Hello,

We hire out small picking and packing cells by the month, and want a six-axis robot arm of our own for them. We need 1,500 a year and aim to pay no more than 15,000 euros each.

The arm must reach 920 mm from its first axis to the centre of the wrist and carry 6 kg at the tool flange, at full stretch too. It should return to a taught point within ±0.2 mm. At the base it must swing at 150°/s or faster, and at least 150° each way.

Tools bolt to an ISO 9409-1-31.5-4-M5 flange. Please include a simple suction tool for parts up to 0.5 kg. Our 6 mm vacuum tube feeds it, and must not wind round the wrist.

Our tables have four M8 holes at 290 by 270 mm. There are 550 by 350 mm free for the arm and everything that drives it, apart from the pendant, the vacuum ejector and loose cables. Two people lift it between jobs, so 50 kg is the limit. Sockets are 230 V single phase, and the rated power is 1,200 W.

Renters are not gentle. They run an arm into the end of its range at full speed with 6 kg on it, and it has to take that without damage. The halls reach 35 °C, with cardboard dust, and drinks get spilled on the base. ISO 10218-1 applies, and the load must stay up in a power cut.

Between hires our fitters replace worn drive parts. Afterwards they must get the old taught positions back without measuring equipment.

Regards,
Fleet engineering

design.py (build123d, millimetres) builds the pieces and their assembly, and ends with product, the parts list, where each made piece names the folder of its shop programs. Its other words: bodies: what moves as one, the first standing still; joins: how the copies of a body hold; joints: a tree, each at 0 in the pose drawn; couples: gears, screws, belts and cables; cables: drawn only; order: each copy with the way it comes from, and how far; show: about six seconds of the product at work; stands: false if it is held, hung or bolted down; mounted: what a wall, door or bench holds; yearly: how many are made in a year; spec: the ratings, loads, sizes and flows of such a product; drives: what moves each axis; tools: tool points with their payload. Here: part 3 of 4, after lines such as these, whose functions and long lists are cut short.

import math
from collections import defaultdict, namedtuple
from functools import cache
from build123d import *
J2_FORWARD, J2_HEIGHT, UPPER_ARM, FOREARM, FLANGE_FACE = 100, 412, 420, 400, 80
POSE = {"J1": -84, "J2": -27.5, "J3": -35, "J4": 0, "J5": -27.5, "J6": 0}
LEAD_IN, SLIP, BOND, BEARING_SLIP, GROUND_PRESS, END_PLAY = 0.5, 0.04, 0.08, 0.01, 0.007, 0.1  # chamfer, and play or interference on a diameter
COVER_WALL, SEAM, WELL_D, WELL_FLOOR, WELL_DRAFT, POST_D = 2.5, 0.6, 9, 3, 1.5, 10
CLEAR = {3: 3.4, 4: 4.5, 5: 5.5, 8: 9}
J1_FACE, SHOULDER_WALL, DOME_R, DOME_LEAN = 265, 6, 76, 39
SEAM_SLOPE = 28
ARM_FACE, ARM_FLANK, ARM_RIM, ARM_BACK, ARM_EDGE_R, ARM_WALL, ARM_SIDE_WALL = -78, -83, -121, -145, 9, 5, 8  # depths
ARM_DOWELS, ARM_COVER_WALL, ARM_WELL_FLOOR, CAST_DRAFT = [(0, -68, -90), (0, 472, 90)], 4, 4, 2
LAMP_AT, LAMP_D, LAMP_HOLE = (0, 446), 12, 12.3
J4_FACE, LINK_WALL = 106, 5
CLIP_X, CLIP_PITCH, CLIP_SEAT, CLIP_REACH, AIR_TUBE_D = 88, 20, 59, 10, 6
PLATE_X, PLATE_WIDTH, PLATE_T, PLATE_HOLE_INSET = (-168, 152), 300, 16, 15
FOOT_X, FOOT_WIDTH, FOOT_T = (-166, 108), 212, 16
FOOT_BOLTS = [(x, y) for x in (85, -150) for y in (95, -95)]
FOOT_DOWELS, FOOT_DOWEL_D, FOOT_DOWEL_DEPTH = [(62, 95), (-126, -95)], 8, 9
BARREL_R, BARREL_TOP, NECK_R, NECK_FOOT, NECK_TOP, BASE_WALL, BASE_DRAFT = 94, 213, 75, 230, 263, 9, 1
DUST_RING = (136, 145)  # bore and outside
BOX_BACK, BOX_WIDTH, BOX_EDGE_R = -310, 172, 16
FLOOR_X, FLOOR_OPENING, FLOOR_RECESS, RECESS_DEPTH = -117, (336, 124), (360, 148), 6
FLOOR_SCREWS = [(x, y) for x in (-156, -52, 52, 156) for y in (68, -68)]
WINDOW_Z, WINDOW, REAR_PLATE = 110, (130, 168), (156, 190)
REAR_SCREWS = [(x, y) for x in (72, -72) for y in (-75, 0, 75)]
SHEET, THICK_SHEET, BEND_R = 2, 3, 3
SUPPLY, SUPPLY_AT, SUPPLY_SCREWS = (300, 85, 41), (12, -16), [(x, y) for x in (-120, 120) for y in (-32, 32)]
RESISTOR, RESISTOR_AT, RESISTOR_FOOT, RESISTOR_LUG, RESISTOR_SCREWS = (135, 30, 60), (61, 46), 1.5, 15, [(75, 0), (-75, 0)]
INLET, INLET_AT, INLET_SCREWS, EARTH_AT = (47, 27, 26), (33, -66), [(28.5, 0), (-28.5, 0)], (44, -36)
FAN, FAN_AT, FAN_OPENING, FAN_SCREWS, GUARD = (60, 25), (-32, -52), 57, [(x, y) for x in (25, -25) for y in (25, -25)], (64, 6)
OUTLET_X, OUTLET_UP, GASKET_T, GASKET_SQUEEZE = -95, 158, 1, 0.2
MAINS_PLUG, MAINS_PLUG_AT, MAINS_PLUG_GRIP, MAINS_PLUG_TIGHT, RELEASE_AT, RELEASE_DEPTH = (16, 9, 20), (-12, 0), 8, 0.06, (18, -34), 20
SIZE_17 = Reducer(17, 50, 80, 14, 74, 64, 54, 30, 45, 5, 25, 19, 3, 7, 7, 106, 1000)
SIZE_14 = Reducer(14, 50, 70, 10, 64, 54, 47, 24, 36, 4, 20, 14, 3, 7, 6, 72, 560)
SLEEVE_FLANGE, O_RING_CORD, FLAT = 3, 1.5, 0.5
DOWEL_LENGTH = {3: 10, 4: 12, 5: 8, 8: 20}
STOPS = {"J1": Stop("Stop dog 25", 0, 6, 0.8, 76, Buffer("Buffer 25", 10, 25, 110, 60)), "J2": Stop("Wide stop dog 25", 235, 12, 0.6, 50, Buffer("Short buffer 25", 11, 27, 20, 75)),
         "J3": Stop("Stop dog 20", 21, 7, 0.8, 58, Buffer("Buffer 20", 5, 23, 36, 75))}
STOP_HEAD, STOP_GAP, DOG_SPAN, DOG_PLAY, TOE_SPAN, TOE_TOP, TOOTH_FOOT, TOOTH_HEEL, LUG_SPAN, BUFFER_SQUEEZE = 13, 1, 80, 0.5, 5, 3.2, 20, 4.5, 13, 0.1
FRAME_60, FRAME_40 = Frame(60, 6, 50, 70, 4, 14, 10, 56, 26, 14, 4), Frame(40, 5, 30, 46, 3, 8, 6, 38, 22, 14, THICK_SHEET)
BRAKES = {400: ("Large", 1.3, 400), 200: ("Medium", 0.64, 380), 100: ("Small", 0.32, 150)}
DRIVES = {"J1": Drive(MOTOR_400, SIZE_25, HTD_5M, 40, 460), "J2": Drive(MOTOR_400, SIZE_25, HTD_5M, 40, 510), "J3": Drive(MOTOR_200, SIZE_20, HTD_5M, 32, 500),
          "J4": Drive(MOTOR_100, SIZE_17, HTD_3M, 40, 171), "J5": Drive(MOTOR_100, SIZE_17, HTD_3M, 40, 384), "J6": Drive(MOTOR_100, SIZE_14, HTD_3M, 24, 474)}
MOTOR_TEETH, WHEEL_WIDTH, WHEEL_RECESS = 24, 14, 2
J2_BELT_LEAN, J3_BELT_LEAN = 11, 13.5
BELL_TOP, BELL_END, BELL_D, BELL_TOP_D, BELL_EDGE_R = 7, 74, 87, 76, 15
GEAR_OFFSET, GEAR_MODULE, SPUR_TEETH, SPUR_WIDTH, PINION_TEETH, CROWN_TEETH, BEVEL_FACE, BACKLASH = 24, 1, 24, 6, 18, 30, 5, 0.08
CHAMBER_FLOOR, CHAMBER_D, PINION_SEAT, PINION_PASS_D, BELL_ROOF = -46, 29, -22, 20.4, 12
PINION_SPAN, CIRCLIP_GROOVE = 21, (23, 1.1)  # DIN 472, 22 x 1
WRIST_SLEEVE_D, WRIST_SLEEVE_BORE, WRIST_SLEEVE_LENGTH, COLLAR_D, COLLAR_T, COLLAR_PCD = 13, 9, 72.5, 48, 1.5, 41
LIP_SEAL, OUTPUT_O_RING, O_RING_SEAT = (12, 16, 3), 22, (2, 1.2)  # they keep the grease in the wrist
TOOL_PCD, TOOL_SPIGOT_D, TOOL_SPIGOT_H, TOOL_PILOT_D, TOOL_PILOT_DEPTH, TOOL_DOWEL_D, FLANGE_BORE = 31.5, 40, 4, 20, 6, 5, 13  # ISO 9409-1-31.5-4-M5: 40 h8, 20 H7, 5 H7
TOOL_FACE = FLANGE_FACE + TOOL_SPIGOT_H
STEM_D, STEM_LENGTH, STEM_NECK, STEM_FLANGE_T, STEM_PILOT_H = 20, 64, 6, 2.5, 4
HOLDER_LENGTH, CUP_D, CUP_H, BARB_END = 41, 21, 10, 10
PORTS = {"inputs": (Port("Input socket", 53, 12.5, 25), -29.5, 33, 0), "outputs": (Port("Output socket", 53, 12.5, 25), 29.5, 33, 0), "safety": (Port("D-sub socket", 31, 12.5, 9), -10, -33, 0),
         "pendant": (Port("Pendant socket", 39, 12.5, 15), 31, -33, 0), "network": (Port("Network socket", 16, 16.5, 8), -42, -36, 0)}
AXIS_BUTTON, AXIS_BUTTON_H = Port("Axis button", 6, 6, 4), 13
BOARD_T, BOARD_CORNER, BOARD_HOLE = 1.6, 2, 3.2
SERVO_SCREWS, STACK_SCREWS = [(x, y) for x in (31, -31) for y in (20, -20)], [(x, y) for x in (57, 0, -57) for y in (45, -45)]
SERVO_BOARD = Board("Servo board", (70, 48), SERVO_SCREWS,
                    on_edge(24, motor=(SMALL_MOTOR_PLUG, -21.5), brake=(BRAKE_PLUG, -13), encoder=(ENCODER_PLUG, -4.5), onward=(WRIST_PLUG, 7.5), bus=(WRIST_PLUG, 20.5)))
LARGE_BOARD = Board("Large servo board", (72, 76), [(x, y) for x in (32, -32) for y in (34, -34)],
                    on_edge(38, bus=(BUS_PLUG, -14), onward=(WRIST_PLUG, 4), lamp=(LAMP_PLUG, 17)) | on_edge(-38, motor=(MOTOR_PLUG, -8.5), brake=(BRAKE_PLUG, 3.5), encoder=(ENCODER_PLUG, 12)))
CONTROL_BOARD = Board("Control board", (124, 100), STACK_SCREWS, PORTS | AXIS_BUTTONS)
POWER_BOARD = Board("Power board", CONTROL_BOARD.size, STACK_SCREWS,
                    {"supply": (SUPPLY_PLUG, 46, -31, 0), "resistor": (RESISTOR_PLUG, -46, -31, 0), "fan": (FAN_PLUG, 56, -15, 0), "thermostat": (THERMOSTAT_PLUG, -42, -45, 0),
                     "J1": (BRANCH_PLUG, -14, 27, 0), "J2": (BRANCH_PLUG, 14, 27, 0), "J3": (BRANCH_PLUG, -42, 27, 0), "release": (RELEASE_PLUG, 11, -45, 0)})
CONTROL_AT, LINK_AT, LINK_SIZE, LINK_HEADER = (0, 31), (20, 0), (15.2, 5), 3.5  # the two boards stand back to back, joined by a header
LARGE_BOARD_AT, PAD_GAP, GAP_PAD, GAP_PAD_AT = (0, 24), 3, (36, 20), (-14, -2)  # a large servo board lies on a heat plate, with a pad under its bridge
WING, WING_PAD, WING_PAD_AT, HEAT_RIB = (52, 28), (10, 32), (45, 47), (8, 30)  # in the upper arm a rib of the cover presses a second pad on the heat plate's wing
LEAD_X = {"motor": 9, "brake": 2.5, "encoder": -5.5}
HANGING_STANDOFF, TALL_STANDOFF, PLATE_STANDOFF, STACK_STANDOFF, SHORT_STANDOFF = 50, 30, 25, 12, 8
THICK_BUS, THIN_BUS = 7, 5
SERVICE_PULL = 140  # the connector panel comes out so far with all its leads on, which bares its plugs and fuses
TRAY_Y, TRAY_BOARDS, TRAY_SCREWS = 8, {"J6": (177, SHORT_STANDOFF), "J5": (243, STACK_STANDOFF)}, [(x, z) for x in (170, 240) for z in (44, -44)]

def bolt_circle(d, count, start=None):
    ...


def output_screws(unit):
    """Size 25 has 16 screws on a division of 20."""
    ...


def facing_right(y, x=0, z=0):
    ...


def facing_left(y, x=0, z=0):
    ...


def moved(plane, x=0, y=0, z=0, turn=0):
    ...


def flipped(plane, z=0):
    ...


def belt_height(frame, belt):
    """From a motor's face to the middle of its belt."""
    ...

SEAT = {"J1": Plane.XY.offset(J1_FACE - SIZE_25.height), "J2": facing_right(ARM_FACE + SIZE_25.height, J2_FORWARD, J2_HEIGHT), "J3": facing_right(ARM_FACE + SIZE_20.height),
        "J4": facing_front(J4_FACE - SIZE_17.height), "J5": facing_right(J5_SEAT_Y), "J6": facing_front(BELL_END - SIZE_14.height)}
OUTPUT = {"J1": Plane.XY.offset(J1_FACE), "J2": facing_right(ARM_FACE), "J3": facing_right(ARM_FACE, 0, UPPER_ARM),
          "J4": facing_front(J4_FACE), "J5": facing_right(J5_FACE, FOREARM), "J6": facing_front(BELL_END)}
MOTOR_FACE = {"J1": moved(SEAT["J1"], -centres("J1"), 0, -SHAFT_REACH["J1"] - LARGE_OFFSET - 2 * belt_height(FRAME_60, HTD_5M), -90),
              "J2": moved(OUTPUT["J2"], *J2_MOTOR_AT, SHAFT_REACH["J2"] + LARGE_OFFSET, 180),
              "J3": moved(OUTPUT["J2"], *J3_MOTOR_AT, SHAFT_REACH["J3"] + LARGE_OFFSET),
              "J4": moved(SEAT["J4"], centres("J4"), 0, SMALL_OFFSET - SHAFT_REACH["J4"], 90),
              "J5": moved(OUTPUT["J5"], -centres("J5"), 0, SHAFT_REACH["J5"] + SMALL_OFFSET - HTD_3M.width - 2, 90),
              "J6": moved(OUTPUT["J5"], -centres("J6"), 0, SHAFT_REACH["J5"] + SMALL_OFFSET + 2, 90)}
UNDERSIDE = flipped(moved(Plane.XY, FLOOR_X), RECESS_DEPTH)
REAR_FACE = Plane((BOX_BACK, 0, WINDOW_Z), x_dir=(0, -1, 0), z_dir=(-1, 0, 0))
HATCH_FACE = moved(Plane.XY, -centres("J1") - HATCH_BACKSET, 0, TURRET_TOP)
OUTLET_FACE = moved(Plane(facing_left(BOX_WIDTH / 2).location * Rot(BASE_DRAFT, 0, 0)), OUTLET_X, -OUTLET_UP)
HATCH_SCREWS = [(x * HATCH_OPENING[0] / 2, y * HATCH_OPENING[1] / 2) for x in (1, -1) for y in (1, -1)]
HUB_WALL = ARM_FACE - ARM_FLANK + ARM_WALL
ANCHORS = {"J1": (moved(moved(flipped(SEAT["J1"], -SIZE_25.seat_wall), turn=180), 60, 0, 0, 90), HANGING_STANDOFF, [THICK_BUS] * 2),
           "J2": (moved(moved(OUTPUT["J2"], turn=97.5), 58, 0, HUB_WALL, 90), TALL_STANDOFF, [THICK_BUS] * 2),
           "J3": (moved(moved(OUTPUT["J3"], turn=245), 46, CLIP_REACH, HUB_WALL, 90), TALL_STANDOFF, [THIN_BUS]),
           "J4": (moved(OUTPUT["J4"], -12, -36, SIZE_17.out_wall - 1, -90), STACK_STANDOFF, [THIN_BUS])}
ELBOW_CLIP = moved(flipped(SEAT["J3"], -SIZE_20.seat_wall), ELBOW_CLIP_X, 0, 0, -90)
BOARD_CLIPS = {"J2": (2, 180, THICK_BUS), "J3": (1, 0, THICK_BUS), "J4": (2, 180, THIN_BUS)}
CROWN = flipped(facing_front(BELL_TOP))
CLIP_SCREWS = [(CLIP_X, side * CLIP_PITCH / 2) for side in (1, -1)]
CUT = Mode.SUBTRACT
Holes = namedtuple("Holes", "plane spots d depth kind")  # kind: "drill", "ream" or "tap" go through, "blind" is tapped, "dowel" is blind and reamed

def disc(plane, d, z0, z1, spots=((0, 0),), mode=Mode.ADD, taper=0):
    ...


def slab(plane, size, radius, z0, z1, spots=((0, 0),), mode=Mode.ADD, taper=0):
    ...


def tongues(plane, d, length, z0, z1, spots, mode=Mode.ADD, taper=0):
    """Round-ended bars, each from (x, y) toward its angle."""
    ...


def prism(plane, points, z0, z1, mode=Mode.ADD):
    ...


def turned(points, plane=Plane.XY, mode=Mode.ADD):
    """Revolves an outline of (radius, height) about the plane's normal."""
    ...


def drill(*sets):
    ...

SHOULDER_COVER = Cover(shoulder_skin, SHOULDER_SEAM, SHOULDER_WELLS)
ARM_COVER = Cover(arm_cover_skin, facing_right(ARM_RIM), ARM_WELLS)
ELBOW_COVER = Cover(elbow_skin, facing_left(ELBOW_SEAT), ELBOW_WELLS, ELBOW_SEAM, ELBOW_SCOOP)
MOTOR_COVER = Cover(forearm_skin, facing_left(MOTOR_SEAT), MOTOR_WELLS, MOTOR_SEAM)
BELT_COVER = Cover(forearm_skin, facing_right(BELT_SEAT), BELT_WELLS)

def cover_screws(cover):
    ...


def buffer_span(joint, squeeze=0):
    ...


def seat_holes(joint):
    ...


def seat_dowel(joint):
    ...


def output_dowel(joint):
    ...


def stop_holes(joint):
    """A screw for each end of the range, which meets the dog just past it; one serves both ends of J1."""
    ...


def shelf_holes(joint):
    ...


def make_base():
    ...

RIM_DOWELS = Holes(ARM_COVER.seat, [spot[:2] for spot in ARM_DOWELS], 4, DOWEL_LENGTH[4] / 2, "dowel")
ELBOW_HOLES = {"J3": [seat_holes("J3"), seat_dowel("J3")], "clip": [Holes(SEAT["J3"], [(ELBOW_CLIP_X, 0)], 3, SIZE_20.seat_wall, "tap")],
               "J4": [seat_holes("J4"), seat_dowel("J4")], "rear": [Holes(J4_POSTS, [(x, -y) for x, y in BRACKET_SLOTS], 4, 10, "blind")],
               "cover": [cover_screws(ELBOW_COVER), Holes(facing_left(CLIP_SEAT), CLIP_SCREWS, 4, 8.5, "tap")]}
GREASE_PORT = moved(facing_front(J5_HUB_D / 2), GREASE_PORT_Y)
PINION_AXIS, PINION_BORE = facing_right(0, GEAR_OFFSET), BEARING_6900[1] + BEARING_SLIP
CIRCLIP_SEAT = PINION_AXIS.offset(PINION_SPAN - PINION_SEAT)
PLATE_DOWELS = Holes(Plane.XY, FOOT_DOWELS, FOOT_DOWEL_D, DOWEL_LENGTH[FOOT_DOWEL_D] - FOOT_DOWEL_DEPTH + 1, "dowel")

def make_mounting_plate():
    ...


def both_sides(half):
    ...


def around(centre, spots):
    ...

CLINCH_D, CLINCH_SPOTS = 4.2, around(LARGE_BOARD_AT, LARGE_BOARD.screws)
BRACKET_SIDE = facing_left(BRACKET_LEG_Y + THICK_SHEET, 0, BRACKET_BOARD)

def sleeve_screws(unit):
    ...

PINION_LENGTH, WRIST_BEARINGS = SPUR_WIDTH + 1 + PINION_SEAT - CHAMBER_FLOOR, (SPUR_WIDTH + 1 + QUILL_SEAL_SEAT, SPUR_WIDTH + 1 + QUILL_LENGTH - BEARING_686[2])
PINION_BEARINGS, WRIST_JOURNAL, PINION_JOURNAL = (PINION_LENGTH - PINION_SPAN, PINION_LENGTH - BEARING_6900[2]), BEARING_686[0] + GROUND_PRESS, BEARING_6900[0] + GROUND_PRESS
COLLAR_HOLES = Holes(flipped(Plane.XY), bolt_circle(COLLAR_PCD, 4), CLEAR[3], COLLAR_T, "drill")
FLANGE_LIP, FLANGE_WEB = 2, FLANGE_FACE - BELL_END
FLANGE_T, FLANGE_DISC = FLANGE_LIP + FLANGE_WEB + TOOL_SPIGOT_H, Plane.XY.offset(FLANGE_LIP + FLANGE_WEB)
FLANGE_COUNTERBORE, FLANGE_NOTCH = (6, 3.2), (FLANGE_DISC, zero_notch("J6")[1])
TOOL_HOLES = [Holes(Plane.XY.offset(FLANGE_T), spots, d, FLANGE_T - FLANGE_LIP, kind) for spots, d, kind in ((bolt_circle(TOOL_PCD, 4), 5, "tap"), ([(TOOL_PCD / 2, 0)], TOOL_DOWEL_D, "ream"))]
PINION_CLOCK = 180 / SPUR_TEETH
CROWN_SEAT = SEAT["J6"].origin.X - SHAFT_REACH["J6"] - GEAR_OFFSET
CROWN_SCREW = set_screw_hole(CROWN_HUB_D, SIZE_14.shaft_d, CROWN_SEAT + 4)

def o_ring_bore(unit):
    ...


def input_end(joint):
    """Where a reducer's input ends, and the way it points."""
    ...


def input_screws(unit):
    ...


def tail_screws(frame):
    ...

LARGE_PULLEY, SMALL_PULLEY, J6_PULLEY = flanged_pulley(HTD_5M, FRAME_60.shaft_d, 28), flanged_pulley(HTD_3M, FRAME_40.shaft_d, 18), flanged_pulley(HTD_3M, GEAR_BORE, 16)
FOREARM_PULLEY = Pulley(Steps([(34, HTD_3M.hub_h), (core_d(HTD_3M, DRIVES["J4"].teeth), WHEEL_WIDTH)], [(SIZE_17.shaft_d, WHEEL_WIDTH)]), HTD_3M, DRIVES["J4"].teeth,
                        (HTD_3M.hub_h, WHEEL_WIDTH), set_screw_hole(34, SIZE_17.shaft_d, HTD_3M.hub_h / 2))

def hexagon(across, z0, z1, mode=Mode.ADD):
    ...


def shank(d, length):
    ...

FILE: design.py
def make_flat_screw(d, length):
    with BuildPart() as part:
        turned(shank(d, length) + [(d / 2, -0.62 * d), (1.12 * d, 0), (0, 0)])
        hexagon(d / 2 + 0.5, 0, -0.44 * d, CUT)
    return part.part


def make_set_screw(d, length):
    with BuildPart() as part:
        turned(shank(d, length) + [(d / 2, 0), (0, 0)])
        hexagon(d / 2, 0, -0.4 * length, CUT)
    return part.part


def stud(height):
    """A standoff that passes through a board has the longer stud."""
    return 6 if height == STACK_STANDOFF else 4


def make_standoff(height):
    with BuildPart() as part:
        hexagon(5.5, 0, height)
        disc(Plane.XY, 3, 0, -stud(height))
        disc(Plane.XY, 3, height, height - 6, mode=CUT)
    return part.part


def cable_way(plug):
    """From the middle of a socket's pins, along the way that its cable leaves."""
    return Plane.XY if plug.back is None else Plane((0, 0, plug.thick / 2), x_dir=(0, -1, 0), z_dir=(1, 0, 0))


def make_plug(plug):
    """A board socket with its plug and the plug's latch."""
    with BuildPart() as part:
        slab(cable_way(plug), (plug.width, plug.thick), 0, -(plug.back or 0), plug.mouth)
        slab(cable_way(plug), (plug.width - 1, plug.thick - 1), 0.5, plug.mouth, plug.end)
        slab(cable_way(plug), (3, 0.5), 0, plug.mouth, plug.end, [(0, 0.25 - plug.thick / 2)])
    return part.part


def make_block(size, height):
    with BuildPart() as part:
        slab(Plane.XY, size, 0, 0, height)
    return part.part


def make_fan():
    """The impeller is drawn as one with the frame."""
    size, depth = FAN
    with BuildPart() as part:
        slab(Plane.XY, (size, size), 4, 0, -depth)
        disc(Plane.XY, FAN_OPENING, 0, -depth, mode=CUT)
        disc(Plane.XY, 26, -2, -depth)
        tongues(Plane.XY, 2.5, FAN_OPENING / 2, 3 - depth, -depth, [(0, 0, 45 + 90 * k) for k in range(4)])
        for k in range(7):
            slab(moved(Plane(Pos(0, 0, -11) * Rot(0, 0, 360 * k / 7) * Plane.YZ.location), turn=55), (14, 1), 0, 11, FAN_OPENING / 2 - 1.5)
        disc(Plane.XY, CLEAR[4], 0, -depth, FAN_SCREWS, CUT)
    return part.part


def make_filter_guard():
    """Its mat is left out."""
    size, height = GUARD
    with BuildPart() as part:
        slab(Plane.XY, (size, size), 5, 0, height)
        disc(Plane.XY, FAN_OPENING, 0, height - 2, mode=CUT)
        for y in range(-25, 26, 5):
            slab(Plane.XY, (round(2 * math.sqrt((FAN_OPENING / 2 - 1) ** 2 - y ** 2)), 3.5), 1.5, 0, height, [(0, y)], CUT)
        disc(Plane.XY, CLEAR[4], 0, height, FAN_SCREWS, CUT)
    return part.part


SUPPLY_TAPS = [Holes(flipped(Plane.XY), SUPPLY_SCREWS, 4, 8, "tap")]


def make_power_supply():
    with BuildPart() as part:
        slab(Plane.XY, SUPPLY[:2], 2, 0, SUPPLY[2])
        slab(Plane.XY, (16, SUPPLY[1] - 10), 0, SUPPLY[2] - 16, SUPPLY[2], [(8 - SUPPLY[0] / 2, 0)], CUT)
        drill(*SUPPLY_TAPS)
    return part.part


def make_braking_resistor():
    length, width, height = RESISTOR
    with BuildPart() as part:
        slab(Plane.XY, (length + 2 * RESISTOR_LUG, width), 2, 0, RESISTOR_FOOT)
        slab(Plane.XY, (length, width), 0, 0, height)
        disc(Plane.XY, CLEAR[4], 0, RESISTOR_FOOT, RESISTOR_SCREWS, CUT)
    return part.part


def make_dust_ring():
    """Its lip is bent down 0.6 by the shoulder, and runs inside the zero notches."""
    inner, outer, gap = DUST_RING[0] / 2, DUST_RING[1] / 2, J1_FACE - NECK_TOP
    with BuildPart() as part:
        turned([(inner, 0), (outer, 0), (outer, gap - 0.4), (outer - 0.8, gap + 0.6), (outer - 1.2, gap + 0.6), (outer - 2, gap - 0.8), (inner, gap - 0.8)])
    return part.part


def make_circlip():
    with BuildPart() as part:
        disc(Plane.XY, CIRCLIP_GROOVE[0], 0, 1)
        disc(Plane.XY, 18.5, 0, 1, mode=CUT)
        slab(Plane.XY, (8, 5), 0, 0, 1, [(10, 0)], CUT)
    return part.part


def make_mains_inlet():
    width, height, depth = INLET
    with BuildPart() as part:
        slab(Plane.XY, (2 * INLET_SCREWS[0][0] + 7, height + 3), 2, 0, 2)
        slab(Plane.XY, (width, height), 1, -depth, 0)
        disc(Plane.XY, CLEAR[3], 0, 2, INLET_SCREWS, CUT)
        prism(Plane.XY, [(-22, -8), (2, -8), (2, 4), (-2, 8), (-18, 8), (-22, 4)], -14, 2, CUT)  # IEC 60320 C14
        slab(Plane.XY, (2, 4), 0, -14, -2, [(-17, -2), (-10, 2), (-3, -2)])
        slab(Plane.XY, (11, 19), 1, 2, 5, [(15, 0)])
        prism(moved(Plane.XY, *MAINS_PLUG_AT), mains_key(), -depth, MAINS_PLUG_GRIP - depth, CUT)
    return part.part


def mains_key(oversize=0):
    width, thick = MAINS_PLUG[0], MAINS_PLUG[1] + oversize
    return both_sides([(width / 2, -thick / 2), (width / 2, thick / 2 - 2), (width / 2 - 2, thick / 2)])


def make_mains_plug():
    with BuildPart() as part:
        prism(Plane.XY, mains_key(MAINS_PLUG_TIGHT), MAINS_PLUG_GRIP - MAINS_PLUG[2], MAINS_PLUG_GRIP)
        chamfer(part.edges().group_by(Axis.Z)[-1], LEAD_IN)
    return part.part


def make_release_button():
    with BuildPart() as part:
        turned([(0, -RELEASE_DEPTH), (LAMP_D / 2, -RELEASE_DEPTH), (LAMP_D / 2, 0), (8.5, 0), (8.5, 3, 1), (5, 3), (5, 5, 1), (0, 5)])
    return part.part


def make_axis_button():
    with BuildPart() as part:
        slab(Plane.XY, (AXIS_BUTTON.width, AXIS_BUTTON.thick), 0, 0, 3.5)
        disc(Plane.XY, 3.5, 3.5, AXIS_BUTTON_H)
    return part.part


def make_port(use):
    (_, width, thick, pins), face = PORTS[use][0], SHORT_STANDOFF + THICK_SHEET
    with BuildPart() as part:
        if use == "network":
            slab(Plane.XY, (width, thick), 1, 0, 16)
            prism(Plane.XY, both_sides([(3, -6), (3, -3), (6, -3), (6, 4)]), 2, 16, CUT)  # RJ45
        else:
            posts, contacts = [(side * (width / 2 - 3), 0) for side in (1, -1)], [(1.385 * (k - pins // 2), 1.42 * (-1) ** k) for k in range(pins)]
            shell = lambda wall: both_sides([(width / 2 - 8 - wall, wall - 4, 2 - wall), (width / 2 - 6.5 - wall, 4 - wall, 2 - wall)])  # D-sub, IEC 60807
            slab(Plane.XY, (width, thick), 1, 0, face)
            prism(Plane.XY, shell(0), face, face + 6)
            disc(Plane.XY, 4.8, face, face + 5, posts)
            disc(Plane.XY, 2.3, face, face + 5, posts, CUT)
            if use == "inputs":
                prism(Plane.XY, shell(0.5), face, face + 6, CUT)
            disc(Plane.XY, 1, face, face + 6, contacts, Mode.ADD if use == "inputs" else CUT)
    return part.part


def make_earth_lug():
    with BuildPart() as part:
        tongues(Plane.XY, 8, 10, 0, 1, [(0, 0, 0)])
        disc(Plane.XY, 4.3, 0, 1, mode=CUT)
    return part.part


def make_lamp():
    with BuildPart() as part:
        turned([(0, -14), (LAMP_D / 2, -14), (LAMP_D / 2, 0), (9, 0), (9, 2), (7, 2), (7, 8, 5), (0, 8)])
    return part.part


def make_nut(d, across, height):
    with BuildPart() as part:
        hexagon(across, 0, height)
        disc(Plane.XY, d, 0, height, mode=CUT)
    return part.part


CLIP_T, CLIP_EYE_H = 1.5, 6


def make_clip(eye, screw, eyes=1):
    with BuildPart() as part:
        for k in range(eyes):
            side = Plane.XZ.rotated((0, 0, 180 * k))
            tongues(Plane.XY, 9, 3, 0, CLIP_T, [(0, 0, 180 * (k + 1))])
            prism(side, [(-4.8, 0.5), (-4.8, CLIP_T), (-7, CLIP_EYE_H), (-CLIP_REACH, CLIP_EYE_H - eye / 2 - 1), (-7, 0.5)], -4, 4)
            disc(side, eye + 2.4, -4, 4, [(-CLIP_REACH, CLIP_EYE_H)])
            disc(side, eye, -5, 5, [(-CLIP_REACH, CLIP_EYE_H)], CUT)
        disc(Plane.XY, CLEAR[screw], 0, CLIP_T, mode=CUT)
    return part.part


def make_air_fitting():
    with BuildPart() as part:
        turned([(0, -4), (2.5, -4), (2.5, 0), (2, 0), (2, 7), (2.4, 7), (1.8, BARB_END), (0, BARB_END)])
        hexagon(7, 0, 3)
        disc(Plane.XY, 2.5, -4, BARB_END, mode=CUT)
    return part.part


def make_cup_holder():
    with BuildPart() as part:
        disc(Plane.XY, 5, 0, -5)
        hexagon(8, 0, 15)
        disc(Plane.XY, 4, 15, HOLDER_LENGTH + 4)
        hexagon(7, HOLDER_LENGTH - 14, HOLDER_LENGTH - 3)
        disc(Plane.XY, 11, HOLDER_LENGTH - 3, HOLDER_LENGTH)
        disc(Plane.XY, 2, -5, HOLDER_LENGTH + 4, mode=CUT)
    return part.part


def make_suction_cup():
    with BuildPart() as part:
        turned([(1.7, 0), (5, 0), (5, 4, 2), (CUP_D / 2, CUP_H - 0.6), (CUP_D / 2 - 0.6, CUP_H), (1.7, 5.5)])
    return part.part


# ---------------------------------------------------------------- where each copy goes, in the order of assembly; screws are set with threadlocker, but for those of the ABS covers

LINK = {"base": Pos(0, 0, PLATE_T) * Rot(0, 0, -90)}
LINK["shoulder"] = LINK["base"] * Rot(0, 0, POSE["J1"])
LINK["upper arm"] = LINK["shoulder"] * Pos(J2_FORWARD, 0, J2_HEIGHT) * Rot(0, -POSE["J2"], 0)
LINK["elbow"] = LINK["upper arm"] * Pos(0, 0, UPPER_ARM) * Rot(0, -POSE["J3"], 0)
LINK["forearm"] = LINK["elbow"] * Rot(POSE["J4"], 0, 0)
LINK["wrist"] = LINK["forearm"] * Pos(FOREARM, 0, 0) * Rot(0, -POSE["J5"], 0)
LINK["flange"] = LINK["wrist"] * Rot(POSE["J6"], 0, 0)
# For each joint: the links that carry the reducer's flange, its output, and the motor
CARRIER = {"J1": ("base", "shoulder", "base"), "J2": ("shoulder", "upper arm", "upper arm"), "J3": ("elbow", "upper arm", "upper arm"),
           "J4": ("elbow", "forearm", "elbow"), "J5": ("wrist", "forearm", "forearm"), "J6": ("wrist", "flange", "forearm")}
seat_at = {j: LINK[links[0]] * SEAT[j].location for j, links in CARRIER.items()}
output_at = {j: LINK[links[1]] * OUTPUT[j].location for j, links in CARRIER.items()}
plate_at = {j: LINK[links[2]] * MOTOR_FACE[j].location for j, links in CARRIER.items()}
motor_at = {j: at * Rot(0, 0, {"J2": 180, "J3": 180, "J4": 90}.get(j, 0)) for j, at in plate_at.items()}  # J2 and J3 have their leads outside the belt
OVER = Rot(180, 0, 0)

places, bodies, joins, order, named, plug_at, clip_at = defaultdict(list), defaultdict(list, base=[]), [], [], {}, {}, {}


def point(at, x=0, y=0, z=0):
    return [round(v, 4) for v in (at * Pos(x, y, z)).position]


def way(at, x=0, y=0, z=1):
    return [round(v, 7) for v in ((at * Pos(x, y, z)).position - at.position).normalized()]


def copy(piece, body, at):
    places[piece].append(at)
    bodies[body].append(f"{piece}-{len(places[piece])}")
    return bodies[body][-1]


def put(steps, names, towards, travel=60):
    steps.append({"put": names, "from": towards, "travel": travel} if steps else {"put": names})
    return names


def fit(steps, piece, body, at, spots=((0, 0),), z=0, sense=1, travel=60):
    """Copies at the spots of a frame, brought in along its z."""
    return put(steps, [copy(piece, body, at * Pos(x, y, z)) for x, y in spots], way(at, z=sense), travel)


def unit_of(name, steps):
    order.append({"group": name, "steps": steps})
    return ["@" + name]


def set_screw(steps, body, at, hole, bore):
    length = {3: 4, 4: 6}[hole.d]
    fit(steps, f"Set screw M{hole.d}x{length}", body, at * Pos(bore / 2 - FLAT + length, 0, hole.plane.origin.Z) * Rot(0, 90, 0), travel=12)


def mount_pulley(steps, piece, pulley, body, at, sense=1):
    name, = fit(steps, piece, body, at, sense=sense, travel=40)
    set_screw(steps, body, at, pulley.holes, pulley.steps.bore[0][0])
    return name


def dowel(steps, link, holes):
    """Pressed into a link for half its length; the other half slides into the reducer or cover."""
    pins = fit(steps, f"Dowel {holes.d}x{DOWEL_LENGTH[holes.d]}", link, LINK[link] * holes.plane.location, holes.spots, -DOWEL_LENGTH[holes.d] / 2)
    joins.extend([pin, "Tool flange-1" if link == "flange" else link.capitalize() + "-1", "press"] for pin in pins)


def mount_dog(steps, joint):
    """The buffers lie over the dog's toes and keep it in; they are bonded to the lugs."""
    stop, link, at = STOPS[joint], CARRIER[joint][0], seat_at[joint] * Rot(0, 0, STOPS[joint].angle)
    middle = DOG_SPAN / 2 + buffer_span(joint, BUFFER_SQUEEZE) - buffer_span(joint) / 2
    fit(steps, stop.dog, link, at)
    buffers = put(steps, [copy(stop.buffer.piece, link, at * Pos(0, 0, TOE_TOP + 0.1) * Rot(0, 0, side * middle)) for side in (1, -1)], way(at))
    joins.extend([buffer, link.capitalize() + "-1", "glue"] for buffer in buffers)


def motor_unit(joint):
    motor, link, rotor, at, steps = DRIVES[joint].motor, CARRIER[joint][2], joint + " rotor", motor_at[joint], []
    frame, large = motor.frame, motor.frame is FRAME_60
    size = "Large" if large else "Small"
    named[joint, "motor"] = put(steps, [copy(f"Motor {motor.watts} W stator", link, at), copy(f"Motor {motor.watts} W rotor", rotor, at)], None)
    for kind, fixed, z in ((f"{BRAKES[motor.watts][0]} brake", "magnet", -motor.length), (f"{size} encoder", "head", -motor.length - frame.brake_h)):
        pair = put(steps, [copy(f"{kind} {fixed}", link, at * Pos(0, 0, z)), copy(f"{kind} disc", rotor, at * Pos(0, 0, z))], way(at, z=-1))
        joins.append([pair[1], named[joint, "motor"][1], "glue"])  # The hub drives by a flat, and is bonded against its step with retaining compound
    fit(steps, "Cap screw M3x45" if large else "Cap screw M3x40", link, at * OVER, tail_screws(frame), motor.length + frame.brake_h + frame.encoder_h)
    fit(steps, "Motor bracket" if joint == "J4" else f"{size} motor plate", link, plate_at[joint], travel=110)
    fit(steps, "Cap screw M4x10" if large else "Cap screw M3x8", link, at * OVER, bolt_circle(frame.pcd, 4), frame.flange_t, travel=120)
    named[joint, "pulley"] = mount_pulley(steps, f"{size} motor pulley", LARGE_PULLEY if large else SMALL_PULLEY, rotor, at * Pos(0, 0, frame.plate_t + 1))
    if joint == "J4":  # Its belt is hung on here, and goes in with the motor: it slides endwise onto the teeth of the driven pulley, which has no flange
        mount_belt(steps, joint)
        mount_small_board(steps, joint, plate_at[joint] * BRACKET_SIDE.location, SHORT_STANDOFF)
    return unit_of(joint + " motor unit", steps)


def mount_motor(steps, joint):
    link, frame = CARRIER[joint][2], DRIVES[joint].motor.frame
    at, slots = plate_at[joint] * Pos(0, 0, frame.plate_t), shelf_holes(joint).spots
    if joint == "J4":
        at, slots = plate_at[joint] * OVER, ELBOW_HOLES["rear"][0].spots
    put(steps, motor_unit(joint), way(at), 200)
    fit(steps, "Washer M4", link, at, slots, travel=140)
    fit(steps, "Cap screw M4x12", link, at, slots, 0.8, travel=140)


def input_at(joint):
    z, sense = input_end(joint)
    return seat_at[joint] * Pos(0, 0, z) * (OVER if sense < 0 else Location())


def mount_reducer(steps, joint):
    unit, (near, far, _), at, fast, bench = DRIVES[joint].reducer, CARRIER[joint], seat_at[joint], joint + " input", []
    named[joint, "reducer"] = put(bench, [copy(f"Flexspline {unit.size}", near, at), copy(f"Circular spline {unit.size}", far, output_at[joint] * Pos(0, 0, -unit.height)),
                                          copy(f"{joint} wave generator", fast, at)], None)
    if joint != "J5":  # The gear chamber crosses the groove of J5, which gets liquid gasket, as does the quill's flange; that is not drawn
        fit(bench, f"O-ring {o_ring_bore(unit)}", near, at, z=0.6, sense=-1)
    if joint == "J6":
        apex = input_at(joint) * Pos(0, 0, CROWN_SEAT) * OVER
        named["bevel gear"], = fit(bench, "Bevel gear", fast, apex, sense=-1)
        set_screw(bench, fast, apex, CROWN_SCREW, unit.shaft_d)
    else:
        link, boss = (near, at * OVER) if input_end(joint)[1] > 0 else (far, output_at[joint])
        mouth = boss * Pos(0, 0, unit.pilot_h + SLEEVE_FLANGE)
        fit(bench, "Quill" if joint == "J5" else f"{joint} cable sleeve", link, mouth * OVER, sense=-1, travel=110)
        fit(bench, "Flat screw M3x8" if joint == "J5" else "Button screw M3x8", link, mouth, sleeve_screws(unit))
    if unit is SIZE_17:
        named[joint, "wheel"] = mount_pulley(bench, "Pulley 40 3M", FOREARM_PULLEY, fast, input_at(joint) * Pos(0, 0, -WHEEL_WIDTH))
    if joint == "J5":
        end, spindle = mouth * OVER * Pos(0, 0, -SPUR_WIDTH - 1), []
        shaft, = fit(spindle, "Wrist shaft", "wrist shaft", end)
        bearing(spindle, "686", "wrist shaft", end, WRIST_BEARINGS[0], -1)
        put(bench, unit_of("wrist shaft unit", spindle), way(end, z=-1), 100)
        bearing(bench, "686", "wrist shaft", end, WRIST_BEARINGS[1], 1)
        joins.append([*fit(bench, "Quill seal", "wrist", mouth * OVER, sense=-1), "Quill-1", "press"])
        named["driving spur"], = fit(bench, "Spur gear", "wrist shaft", end, sense=-1)
        joins.append([named["driving spur"], shaft, "glue"])
    dowel(steps, near, seat_dowel(joint))
    put(steps, unit_of(joint + " reducer unit", bench), way(at), 110)
    fit(steps, {25: "Cap screw M4x30", 20: "Cap screw M4x25", 17: "Cap screw M3x20", 14: "Cap screw M3x16"}[unit.size], near, at, seat_holes(joint).spots, unit.flange_t)
    if joint in STOPS:
        mount_dog(steps, joint)


def bearing(steps, size, body, at, z, sense):
    """Pressed on by its inner ring."""
    _, inner = put(steps, [copy(f"Bearing {size} outer ring", "wrist", at * Pos(0, 0, z)), copy(f"Bearing {size} inner ring", body, at * Pos(0, 0, z))], way(at, z=sense), 50)
    joins.append([inner, body.capitalize() + "-1", "press"])


def bolt_output(steps, joint):
    unit = DRIVES[joint].reducer
    fit(steps, "Cap screw M4x20" if unit.screw == 4 else "Cap screw M3x12", CARRIER[joint][1], output_at[joint], output_screws(unit), unit.out_wall, travel=200)


def clip_post(steps, key, link, at, height, sizes):
    """A standoff with a clip for one cable or two."""
    fit(steps, f"Standoff M3x{height}", link, at, travel=230)
    clip_at.update({(key, k): (link, at * Pos(0, 0, height) * Rot(0, 0, 180 * k)) for k in range(len(sizes))})
    fit(steps, "Twin cable clip" if len(sizes) == 2 else f"Cable clip {sizes[0]}", *clip_at[key, 0], travel=230)
    fit(steps, "Button screw M3x6", link, at, z=height + CLIP_T, travel=230)


def anchor(steps, joint):
    link, (foot, height, sizes) = CARRIER[joint][1 if joint == "J4" else 2], ANCHORS[joint]
    clip_post(steps, joint, link, LINK[link] * foot.location, height, sizes)

def mount_wheel(steps, joint):
    named[joint, "wheel"], = fit(steps, f"Pulley {DRIVES[joint].teeth} 5M", joint + " input", input_at(joint), z=-WHEEL_RECESS, travel=220 if joint == "J1" else 60)
    fit(steps, "Cap screw M3x20", joint + " input", input_at(joint), input_screws(DRIVES[joint].reducer), WHEEL_WIDTH - WHEEL_RECESS)


def mount_belt(steps, joint):
    at = plate_at[joint] * Pos(0, 0, belt_height(DRIVES[joint].motor.frame, DRIVES[joint].belt))
    at *= Rot(0, 0, {"J2": J2_BELT_LEAN, "J3": -J3_BELT_LEAN, "J5": 180, "J6": 180}.get(joint, 0))
    steps.append({"put": [copy(f"{joint} belt", CARRIER[joint][2], at)], "in_place": "threaded"})  # Laid on slack; the motor is then drawn back in its slots and its screws tightened


def mount_board(steps, key, board, link, at, sense=1, behind=None):
    """A board with its sockets; behind: its half of the link to the other board, and where."""
    bench, names = [], []
    name, = fit(bench, board.piece, link, at)
    for use, (kind, x, y, angle) in board.plugs.items():
        plug_at[key, use] = link, at * Pos(x, y, BOARD_T) * Rot(0, 0, angle), kind
        names.append(copy(kind.piece, *plug_at[key, use][:2]))
    names = put(bench, names, way(at), 40) + (fit(bench, behind[0], link, at * Pos(*behind[1]) * OVER) if behind else [])
    joins.extend([socket, name, "solder"] for socket in names)
    put(steps, unit_of(key + " board", bench), way(at, z=sense), 70)


def screw_board(steps, key, board, link, at):
    screws = list(board.screws)
    if key in BOARD_CLIPS:
        k, turn, size = BOARD_CLIPS[key]
        clip_post(steps, key + " board", link, at * Pos(*screws.pop(k), BOARD_T) * Rot(0, 0, turn), STACK_STANDOFF, [size])
    fit(steps, "Button screw M3x6", link, at, screws, BOARD_T, travel=30)


def mount_small_board(steps, joint, at, height):
    fit(steps, f"Standoff M3x{height}", CARRIER[joint][2], at, SERVO_SCREWS)
    for step in (mount_board, screw_board):
        step(steps, joint, SERVO_BOARD, CARRIER[joint][2], at * Pos(0, 0, height))


def mount_large_board(steps, joint):
    link, at, bench = CARRIER[joint][2], motor_at[joint] * Pos(0, 0, FRAME_60.plate_t + PLATE_STANDOFF) * Rot(0, 0, 180), []
    fit(steps, f"Standoff M3x{PLATE_STANDOFF}", link, at, SERVO_SCREWS, -PLATE_STANDOFF)
    side = -1 if joint == "J2" else 1  # that plate is turned over, so that both wings in the upper arm point forward
    plate, = fit(bench, "Heat plate", link, at if side > 0 else at * Pos(0, 0, THICK_SHEET) * Rot(0, 180, 0))
    if link == "upper arm":
        joins.append([*fit(bench, "Wing pad", link, at, [(side * WING_PAD_AT[0], WING_PAD_AT[1])], THICK_SHEET), plate, "glue"])
    joins.extend([post, plate, "press"] for post in fit(bench, "Clinch standoff", link, at, CLINCH_SPOTS, sense=-1))
    joins.append([*fit(bench, "Gap pad", link, at, around(LARGE_BOARD_AT, [GAP_PAD_AT]), THICK_SHEET), plate, "glue"])
    put(steps, unit_of(joint + " heat plate", bench), way(at))
    fit(steps, "Button screw M3x8", link, at, SERVO_SCREWS, THICK_SHEET)
    for step in (mount_board, screw_board):
        step(steps, joint, LARGE_BOARD, link, at * Pos(*LARGE_BOARD_AT, THICK_SHEET + PAD_GAP))


def close_cover(steps, piece, link, cover):
    """Threadlocker cracks ABS, so these screws go in dry, at 0.45 N m."""
    seat = LINK[link] * cover.seat.location
    put(steps, [copy(piece, link, LINK[link])] if isinstance(piece, str) else piece, way(seat), 45 if cover is SHOULDER_COVER else 120)
    fit(steps, "Button screw M4x10", link, seat, cover_screws(cover).spots, WELL_FLOOR)


underside, rear = LINK["base"] * UNDERSIDE.location, LINK["base"] * REAR_FACE.location
supply_at, resistor_at = (underside * Pos(*spot) * OVER for spot in (SUPPLY_AT, RESISTOR_AT))
pinion_at = LINK["wrist"] * PINION_AXIS.location
flange_at = output_at["J6"] * Pos(0, 0, TOOL_FACE - BELL_END)
lamp_at = LINK["upper arm"] * facing_right(ARM_BACK, *LAMP_AT).location


def base_unit():
    """Supply and resistor get their leads on the bench. All leads hang out of the rear window, and are plugged to the panel before it goes in."""
    steps, floor, panel, hatch, outlet = [], [], [], LINK["base"] * HATCH_FACE.location, LINK["base"] * OUTLET_FACE.location
    fit(steps, "Base", "base", LINK["base"])
    mount_reducer(steps, "J1")
    mount_wheel(steps, "J1")
    mount_motor(steps, "J1")
    mount_belt(steps, "J1")
    mount_large_board(steps, "J1")
    anchor(steps, "J1")
    fit(floor, "Power supply", "base", supply_at)
    fit(floor, "Bottom plate", "base", underside)
    fit(floor, "Button screw M4x8", "base", underside, around(SUPPLY_AT, SUPPLY_SCREWS), THICK_SHEET)
    fit(floor, "Braking resistor", "base", resistor_at)
    fit(floor, "Button screw M4x6", "base", resistor_at, RESISTOR_SCREWS, RESISTOR_FOOT)
    put(steps, unit_of("supply unit", floor), way(underside))
    fit(steps, "Button screw M4x10", "base", underside, FLOOR_SCREWS, THICK_SHEET)
    fit(panel, "Connector plate", "base", rear)
    fit(panel, "Mains inlet", "base", rear, [INLET_AT], THICK_SHEET)
    fit(panel, "Button screw M3x6", "base", rear, around(INLET_AT, INLET_SCREWS), THICK_SHEET + 2)
    fit(panel, "Fan", "base", rear, [FAN_AT], sense=-1)
    fit(panel, "Filter guard", "base", rear, [FAN_AT], THICK_SHEET)
    fit(panel, "Button screw M4x40", "base", rear, around(FAN_AT, FAN_SCREWS), THICK_SHEET + GUARD[1])
    fit(panel, "Nut M4", "base", rear * Pos(*FAN_AT) * OVER, FAN_SCREWS, FAN[1])
    fit(panel, "Release button", "base", rear, [RELEASE_AT], THICK_SHEET)
    fit(panel, "Button nut", "base", rear * Pos(*RELEASE_AT) * OVER)
    fit(panel, "Earth lug", "base", rear * Pos(*EARTH_AT) * OVER)
    fit(panel, "Toothed washer", "base", rear * Pos(*EARTH_AT) * OVER, z=1)
    fit(panel, "Earth screw", "base", rear * Pos(*EARTH_AT) * OVER, z=1.5)
    fit(panel, "Earth nut", "base", rear, [EARTH_AT], THICK_SHEET)
    stack = rear * Pos(*CONTROL_AT) * Rot(0, 180, 0)
    behind = SHORT_STANDOFF + BOARD_T
    fit(panel, f"Standoff M3x{SHORT_STANDOFF}", "base", stack, STACK_SCREWS)
    mount_board(panel, "control", CONTROL_BOARD, "base", rear * Pos(*CONTROL_AT, -behind), -1, ("Link header", LINK_AT))
    fit(panel, f"Standoff M3x{STACK_STANDOFF}", "base", stack, STACK_SCREWS, behind)
    mount_board(panel, "power", POWER_BOARD, "base", stack * Pos(0, 0, behind + STACK_STANDOFF), 1, ("Link socket", (-LINK_AT[0], LINK_AT[1])))
    screw_board(panel, "power", POWER_BOARD, "base", stack * Pos(0, 0, behind + STACK_STANDOFF))
    joins.append([*fit(panel, "Mains plug", "base", rear, around(INLET_AT, [MAINS_PLUG_AT]), THICK_SHEET - INLET[2], -1), "Mains inlet-1", "press"])
    put(steps, unit_of("connector panel", panel), way(rear), SERVICE_PULL)
    fit(steps, "Button screw M4x10", "base", rear, REAR_SCREWS, THICK_SHEET)
    fit(steps, "Filter guard", "base", outlet)
    fit(steps, "Button screw M4x12", "base", outlet, FAN_SCREWS, GUARD[1])
    fit(steps, "Hatch gasket", "base", hatch)
    fit(steps, "Hatch", "base", hatch, z=GASKET_T - GASKET_SQUEEZE)
    fit(steps, "Button screw M4x10", "base", hatch, HATCH_SCREWS, GASKET_T - GASKET_SQUEEZE + SHEET)
    joins.append([*fit(steps, "Dust ring", "base", LINK["base"], z=NECK_TOP), "Base-1", "glue"])
    return unit_of("base unit", steps)


def link_unit(piece, link, *joints):
    """A link with the dowels and stop screws of the outputs that are bolted to it."""
    steps = []
    fit(steps, piece, link, LINK[link])
    for joint in joints:
        dowel(steps, link, output_dowel(joint))
        if joint in STOPS:
            fit(steps, "Stop screw", link, LINK[link] * stop_holes(joint).plane.location, stop_holes(joint).spots, travel=30)
    return unit_of(link + " unit", steps)


def elbow_unit():
    steps = []
    fit(steps, "Elbow", "elbow", LINK["elbow"])
    mount_reducer(steps, "J3")
    mount_reducer(steps, "J4")
    clip_at["elbow", 0] = "elbow", LINK["elbow"] * ELBOW_CLIP.location  # with its cable, whose tail hangs out of the J3 sleeve
    fit(steps, f"Cable clip {THIN_BUS}", *clip_at["elbow", 0], travel=120)
    fit(steps, "Button screw M3x8", *clip_at["elbow", 0], z=CLIP_T, travel=120)
    mount_motor(steps, "J4")
    return unit_of("elbow unit", steps)


def wrist_unit():
    """Two rooms take grease. The spur gears get 6 g, half of their chamber, before the J5 reducer closes it, and 2 g a year through the plugged port.
    The bevel gears get 11 g through the crown, before the sleeve closes it."""
    steps, bench, flange = [], [], []
    fit(steps, "Wrist", "wrist", LINK["wrist"])
    apex = pinion_at * Rot(0, 0, PINION_CLOCK)
    end = apex * Pos(0, 0, SPUR_WIDTH + 1 - CHAMBER_FLOOR) * OVER
    shaft, = fit(bench, "Pinion shaft", "pinion shaft", end)
    for z, sense in zip(PINION_BEARINGS, (-1, 1)):
        bearing(bench, "6900", "pinion shaft", end, z, sense)
    named["bevel pinion"], = fit(bench, "Bevel pinion", "pinion shaft", apex, sense=-1)
    put(steps, unit_of("pinion unit", bench), way(apex))
    joins.append([*fit(steps, "Circlip", "wrist", LINK["wrist"] * CIRCLIP_SEAT.location), "Wrist-1", "snap"])
    named["driven spur"], = fit(steps, "Spur gear", "pinion shaft", end, sense=-1)
    joins.extend([named[gear], shaft, "glue"] for gear in ("bevel pinion", "driven spur"))
    mount_reducer(steps, "J6")
    mount_reducer(steps, "J5")
    fit(steps, "Grease plug", "wrist", LINK["wrist"] * GREASE_PORT.location, z=-0.5)
    crown = LINK["wrist"] * CROWN.location
    fit(steps, f"O-ring {WRIST_SLEEVE_D}", "wrist", crown, z=-O_RING_SEAT[1] / 2)
    fit(steps, "Wrist sleeve", "wrist", crown * OVER, z=-COLLAR_T, sense=-1, travel=90)
    fit(steps, "Button screw M3x6", "wrist", crown, COLLAR_HOLES.spots, COLLAR_T)
    fit(steps, f"O-ring {OUTPUT_O_RING}", "flange", output_at["J6"], z=-O_RING_SEAT[1] / 2)
    fit(flange, "Tool flange", "flange", flange_at, z=-FLANGE_T)
    joins.append([*fit(flange, "Lip seal", "flange", output_at["J6"], sense=-1), "Tool flange-1", "press"])
    joins.append([*fit(flange, "Dowel", "flange", flange_at, TOOL_HOLES[1].spots, STEM_FLANGE_T - DOWEL_LENGTH[TOOL_DOWEL_D]), "Tool flange-1", "press"])
    dowel(flange, "flange", output_dowel("J6"))
    put(steps, unit_of("flange unit", flange), way(flange_at))
    fit(steps, "Cap screw M3x8", "flange", output_at["J6"], output_screws(SIZE_14), FLANGE_WEB - FLANGE_COUNTERBORE[1])
    return unit_of("wrist unit", steps)


def tool_unit():
    steps = []
    fit(steps, "Tool stem", "flange", flange_at, z=-STEM_PILOT_H)
    fit(steps, "Air fitting", "flange", flange_at * OVER, z=STEM_PILOT_H)
    fit(steps, "Cup holder", "flange", flange_at, z=STEM_LENGTH)
    joins.append([*fit(steps, "Suction cup", "flange", flange_at, z=STEM_LENGTH + HOLDER_LENGTH), "Cup holder-1", "press"])
    return unit_of("tool", steps)


def final_assembly():
    steps = []
    fit(steps, "Mounting plate", "base", LINK["base"])
    joins.extend([pin, "Mounting plate-1", "press"] for pin in fit(steps, "Dowel 8x20", "base", LINK["base"], FOOT_DOWELS, -PLATE_DOWELS.depth))
    put(steps, base_unit(), [0, 0, 1])
    fit(steps, "Washer M8", "base", LINK["base"], FOOT_BOLTS, FOOT_T, travel=30)
    fit(steps, "Cap screw M8x30", "base", LINK["base"], FOOT_BOLTS, FOOT_T + 1.6)
    put(steps, link_unit("Shoulder", "shoulder", "J1"), [0, 0, 1])
    bolt_output(steps, "J1")
    mount_reducer(steps, "J2")
    put(steps, link_unit("Upper arm", "upper arm", "J2", "J3"), way(output_at["J2"]), 150)
    bolt_output(steps, "J2")
    put(steps, elbow_unit(), way(output_at["J3"], z=-1))
    bolt_output(steps, "J3")
    for joint in ("J2", "J3"):
        mount_wheel(steps, joint)
        mount_motor(steps, joint)
        mount_belt(steps, joint)
        mount_large_board(steps, joint)
        anchor(steps, joint)
    put(steps, link_unit("Forearm", "forearm", "J4", "J5"), way(output_at["J4"]))
    bolt_output(steps, "J4")
    anchor(steps, "J4")
    put(steps, wrist_unit(), way(output_at["J5"], z=-1), 90)
    bolt_output(steps, "J5")
    mount_motor(steps, "J5")
    mount_belt(steps, "J5")
    mount_motor(steps, "J6")
    fit(steps, "Shim", "wrist shaft", input_at("J5"))
    # Both J6 pulleys have flanges: the belt is laid round them while the driven one is still in the hand, and that slides onto its shaft with the belt on it
    named["J6", "wheel"] = mount_pulley(steps, "J6 pulley", J6_PULLEY, "wrist shaft", input_at("J5") * Pos(0, 0, 1 + J6_PULLEY.steps.bore[0][1]) * OVER, -1)
    mount_belt(steps, "J6")
    tray = LINK["forearm"] * facing_left(TRAY_Y).location
    fit(steps, "Board tray", "forearm", tray)
    fit(steps, "Button screw M4x10", "forearm", tray, TRAY_SCREWS, THICK_SHEET)
    for joint, (x, height) in TRAY_BOARDS.items():
        mount_small_board(steps, joint, tray * Pos(x, 0, THICK_SHEET) * Rot(0, 0, 90), height)
    lit = []
    fit(lit, "Arm cover", "upper arm", LINK["upper arm"])
    fit(lit, "Lamp", "upper arm", lamp_at)
    fit(lit, "Lamp nut", "upper arm", lamp_at * OVER, z=ARM_COVER_WALL)
    dowel(steps, "upper arm", RIM_DOWELS)
    put(steps, unit_of("arm cover with lamp", lit), way(lamp_at), 120)
    fit(steps, "Cap screw M4x12", "upper arm", LINK["upper arm"] * ARM_COVER.seat.location, cover_screws(ARM_COVER).spots, ARM_WELL_FLOOR)
    close_cover(steps, [copy("Shoulder cover", "shoulder", LINK["shoulder"] * Rot(0, -SEAM_SLOPE, 0))], "shoulder", SHOULDER_COVER)
    close_cover(steps, "Elbow cover", "elbow", ELBOW_COVER)
    close_cover(steps, "Motor cover", "forearm", MOTOR_COVER)
    close_cover(steps, "Belt cover", "forearm", BELT_COVER)
    clips = LINK["elbow"] * facing_left(CLIP_SEAT).location
    fit(steps, "Tube clip", "elbow", clips, CLIP_SCREWS)
    fit(steps, "Button screw M4x8", "elbow", clips, CLIP_SCREWS, CLIP_T)
    put(steps, tool_unit(), way(flange_at))
    fit(steps, "Button screw M5x10", "flange", flange_at, bolt_circle(TOOL_PCD, 4), STEM_FLANGE_T)
    order.extend(steps)


final_assembly()


# ---------------------------------------------------------------- cables

def cable(d, finish, *legs):
    """A cable from corner to corner, bent at up to 3.5 diameters. Each leg is (link, frame, corners in that frame)."""
    corners = [(link, (at * Pos(*p)).position) for link, at, points in legs for p in points]
    runs = [b[1] - a[1] for a, b in zip(corners, corners[1:])]
    wants = [0, *(3.5 * d * math.tan(math.radians(u.get_angle(v)) / 2) for u, v in zip(runs, runs[1:])), 0]
    room = [min(1, run.length / (a + b + 0.001)) for run, a, b in zip(runs, wants, wants[1:])]
    cuts = [0, *(want * min(a, b) for want, a, b in zip(wants[1:], room, room[1:])), 0]
    through = [(*corners[0], runs[0])]
    for k, (link, p) in enumerate(corners[1:], 1):
        for run, sign in zip(runs[k - 1:k + 1], (-1, 1)):
            spot = p + run.normalized() * cuts[k] * sign
            if (spot - through[-1][1]).length > 0.5:
                through.append((link, spot, run))
    return {"d": d, "finish": finish, "through": [[link, [round(v, 2) for v in p], [round(v, 4) for v in run.normalized()]] for link, p, run in through]}


def inside(link, *points):
    return link, LINK[link], points


def plug(key, use, reach, across=0, up=0, arriving=False):
    link, at, kind = plug_at[key, use]
    ends = [(across, up, kind.end), (across, up, kind.end + reach)]
    return link, at * cable_way(kind).location, ends[::-1] if arriving else ends


def last_corner(leg, seen_from):
    return (seen_from.inverse() * leg[1] * Pos(leg[2][-1])).position


def motor_leads(joint):
    """Three phases, two brake leads and the encoder's cable."""
    motor, link, at = DRIVES[joint].motor, CARRIER[joint][2], motor_at[joint]
    frame, y = motor.frame, motor.frame.size / 2 + 3
    sockets = {"motor": (9 - motor.length, 7), "brake": (-6 - motor.length, 4), "encoder": (-6 - motor.length - frame.brake_h, 4)}  # middle and half length
    phase_d, pitch = (2.2, 3.5) if frame is FRAME_60 else (1.6, 2.5)
    leads = [("motor", phase_d, "orange plastic", k * (phase_d + 0.2), k * pitch) for k in (-1, 0, 1)] + [("brake", 1, "yellow plastic", shift, shift) for shift in (-0.6, 0.6)]
    for use, d, finish, shift, pole in leads + [("encoder", 2.8, "green plastic", 0, 0)]:
        x, (z, half) = LEAD_X[use] + shift, sockets[use]
        if frame is FRAME_60:
            start, corners = plug(joint, use, 11 if use == "motor" else 17, pole), [(x, y, -10), (x, y, z + half)]
        elif joint == "J4":
            start = plug(joint, use, {"motor": 6, "brake": 18, "encoder": 34}[use], -pole)
            corners = [(LEAD_X[use], y + shift, level) for level in (last_corner(start, at).Z, z - half)]
        else:
            start = plug(joint, use, 9 if use == "encoder" else 5.5, -pole)
            far = last_corner(start, at).Y
            corners = [(x, far, z)] if joint == "J6" else [(x, far, -97)] + [(x, y + 8.5, -89), (x, y + 8.5, z)] * (use != "encoder")
            corners.append((x, y + 3, z))
        yield cable(d, finish, start, (link, at, corners))


def clipped(key, k=0, sense=1, beyond=12):
    """Through a clip's eye."""
    return *clip_at[key, k], [(-CLIP_REACH, sense * y, CLIP_EYE_H) for y in (12, -beyond)]


def base_wiring():
    """Each lead from the panel into the base lies in a service loop."""
    ledge_x, ledge_z = FLOOR_X + SUPPLY_AT[0] - SUPPLY[0] / 2 + 8, RECESS_DEPTH + SUPPLY[2] - 16
    inlet_x, lug_y, lug_z = BOX_BACK - THICK_SHEET + INLET[2], -EARTH_AT[0] - 10, WINDOW_Z + EARTH_AT[1]
    plug_x, plug_y, plug_z = inlet_x + MAINS_PLUG[2] - MAINS_PLUG_GRIP, -INLET_AT[0] - MAINS_PLUG_AT[0], WINDOW_Z + INLET_AT[1]
    loop = lambda far, y, high, low, shift=0: [(far + shift, y, high), (far + shift, y, low - shift), (ledge_x + shift, y, low - shift), (ledge_x + shift, y, ledge_z)]
    for pole, y, finish in ((3, -2, "brown plastic"), (-3, -10, "blue plastic")):
        yield cable(2.5, finish, inside("base", (plug_x, plug_y + pole, plug_z), (plug_x + 11, plug_y + pole, plug_z), (plug_x + 15, y, 78), *loop(-192, y, 78, 56)))
    yield cable(2.5, "green plastic", inside("base", (inlet_x, lug_y, 50), (inlet_x + 10, lug_y, 50), (inlet_x + 10, lug_y, lug_z - 1.5), (BOX_BACK + 1, lug_y, lug_z - 1.5)))
    yield cable(2.5, "green plastic", inside("base", (BOX_BACK + 1, lug_y, lug_z + 1.5), (plug_x + 5, lug_y, lug_z + 1.5), (plug_x + 15, -18, 90), *loop(-186, -18, 90, 56)))
    for up, finish in ((-2.85, "red plastic"), (2.85, "black plastic")):
        for across in (-2.85, 2.85):
            end = plug("power", "supply", 15, across, up)
            _, y, z = last_corner(end, LINK["base"])
            yield cable(3.5, finish, end, inside("base", *loop(-186 - 2 * up, y - 8 - 3 * up, z, 62, up)))
    end_x, y = FLOOR_X + RESISTOR_AT[0] - RESISTOR[0] / 2, -RESISTOR_AT[1]
    button_x, button_y, button_z = BOX_BACK - THICK_SHEET + RELEASE_DEPTH, -RELEASE_AT[0], WINDOW_Z + RELEASE_AT[1]
    for side in (1, -1):
        up = 2.85 * side
        start = plug("power", "resistor", 100 + up, 0, up)
        far = last_corner(start, LINK["base"]).X
        yield cable(3.5, "white plastic", start, inside("base", (far, y, 80 - up), (-225 + up, y, 80 - up), (-225 + up, y, 50 + up), (end_x, y, 50 + up)))
        lane = y + 8 + side
        yield cable(1.5, "white plastic", plug("power", "thermostat", 10, side), inside("base", (-175, lane, 96), (-175, lane, 68), (-235, lane, 68), (-235, lane, 30), (end_x, lane, 30)))
        yield cable(1.2, "yellow plastic", plug("power", "release", 7 + side, 3 * side), inside("base", (-272 + side, button_y - 2 * side, button_z), (button_x, button_y - 2 * side, button_z)))
        fan_x, fan_y, fan_z = BOX_BACK + FAN[1], -FAN_AT[0] + 25 + side, WINDOW_Z + FAN_AT[1] + 18
        yield cable(1.2, "red plastic" if side > 0 else "black plastic", plug("power", "fan", 8, 2 * side), inside("base", (fan_x + 14, fan_y, fan_z), (fan_x, fan_y, fan_z)))


def harness():
    grey, level = "dark grey plastic", ARM_FACE - HUB_WALL - TALL_STANDOFF - CLIP_EYE_H
    yield from base_wiring()
    yield cable(THICK_BUS, grey, plug("power", "J1", 68), inside("base", (-196, -14, 115), (-243, 16, 115)), plug("J1", "bus", 21.2, arriving=True))
    for joint, side, k in (("J2", 1, 1), ("J3", -1, 0)):
        apart = side * (THICK_BUS / 2 + 0.8)
        onward = [] if joint == "J2" else [clipped("J2 board", 0, -1), clipped("J3 board", 0, -1), inside("upper arm", (-9, -134, 341))]
        yield cable(THICK_BUS, grey, plug("power", joint, 20), inside("base", (-208, side * 66, 160), (-206, side * 66, 60), (-152, side * 66, 60), (-134, side * 56, 148)),
                    clipped("J1", k, side), inside("base", (0, apart, 160), (0, apart, 215)),
                    inside("shoulder", (-apart, 0, 305), (45 - 0.7 * apart, 38, 385 + apart), (J2_FORWARD, 30, J2_HEIGHT + apart), (J2_FORWARD, -35, J2_HEIGHT + apart)),
                    inside("upper arm", (-apart, level, 0)), clipped("J2", k, -side), *onward, plug(joint, "bus", 24 if onward else 12, arriving=True))
    yield cable(THIN_BUS, grey, plug("J3", "onward", 34), clipped("J3", 0, -1), inside("upper arm", (0, level, UPPER_ARM), (0, -95, UPPER_ARM)),
                inside("elbow", (3, -25, 0)), clipped("elbow", 0, 1, 20), plug("J4", "bus", 29, arriving=True))
    # Between its clips in elbow and forearm this cable is 265 long, with a loop round the J4 axis
    loop_x = J4_FACE + SIZE_17.out_wall - 1 + STACK_STANDOFF + CLIP_EYE_H
    yield cable(THIN_BUS, grey, plug("J4", "onward", 16), inside("elbow", (-46, -17.9, -21)), clipped("J4 board", 0, -1), inside("elbow", (6, -17.9, -21), (44, 0, 0), (62, 0, 0)),
                inside("forearm", (J4_FACE, 0, 0), (loop_x, 0, 0), (loop_x, -18, 30), (loop_x, -43, 7), (loop_x, -37, -26)), clipped("J4", 0, -1), plug("J6", "bus", 15.5, arriving=True))
    yield cable(THIN_BUS, grey, plug("J6", "onward", 15.5), inside("forearm", (129.5, 40, 19), (156, 40, 19)), plug("J5", "bus", 10, arriving=True))
    for side, finish in ((1, "red plastic"), (-1, "black plastic")):
        z = LAMP_AT[1] + 2 * side
        yield cable(1, finish, plug("J3", "lamp", 8, 1.25 * side), inside("upper arm", (22 + side, -116, 392), (22 + side, -116, z), (0, -116, z), (0, ARM_BACK + 14, z)))
    for joint in DRIVES:
        yield from motor_leads(joint)

def air_tube():
    eye, top = (CLIP_X - CLIP_REACH, CLIP_SEAT + CLIP_EYE_H), TOOL_FACE - STEM_PILOT_H - BARB_END + 1
    legs = [inside("wrist", (top, 0, 0), (30, 0, 0), (2, 0, 0), (-35, 2, 18)), inside("forearm", (330, 10, 69), (277, 16, 91), (228, 26, 104)),
            inside("elbow", (167, 42, 114), (120, 52, 111), (94, 58, 98), (80, 63, 73), (77, 65, 42), (*eye, 16), (*eye, 0), (*eye, -16), (73, 64, -42), (58, 56, -76),
                   (18, 25, -105), (-24, -5, -108), (-79, -50, -89), (-115, -85, -43)),
            inside("upper arm", (-88, -125, 503), (-50, -153, 503), (-30, -161, 440), (-52, -154, 300), (-78, -152, 150), (-91, -152, 70), (-88, -152, 20)),
            inside("base", (-140, -66, 282), (-140, -98, 196), (-140, -92, 120), (-138, -92, 55), (-122, -101, 24), (-96, -100, 32), (-108, -96, 54), (-170, -94, 46), (-250, -92, 10))]
    spots = [(link, (at * Pos(*p)).position) for link, at, points in legs for p in points]
    heading = lambda k: sum(((spots[i + 1][1] - spots[i][1]) / (spots[i + 1][1] - spots[i][1]).length ** 2 for i in (k - 1, k) if 0 <= i < len(spots) - 1), Vector()).normalized()
    return {"d": AIR_TUBE_D, "finish": "#2a8fd6 plastic", "through": [[link, [round(v, 2) for v in p], [round(v, 4) for v in heading(k)]] for k, (link, p) in enumerate(spots)]}


def copies(piece, shape):
    return [at * shape for at in places[piece]]


if __name__ == "__main__":
    assembly = Compound(children=[
        *copies("Mounting plate", make_mounting_plate()),  # Mounting plate
        *copies("Base", make_base()),  # Base
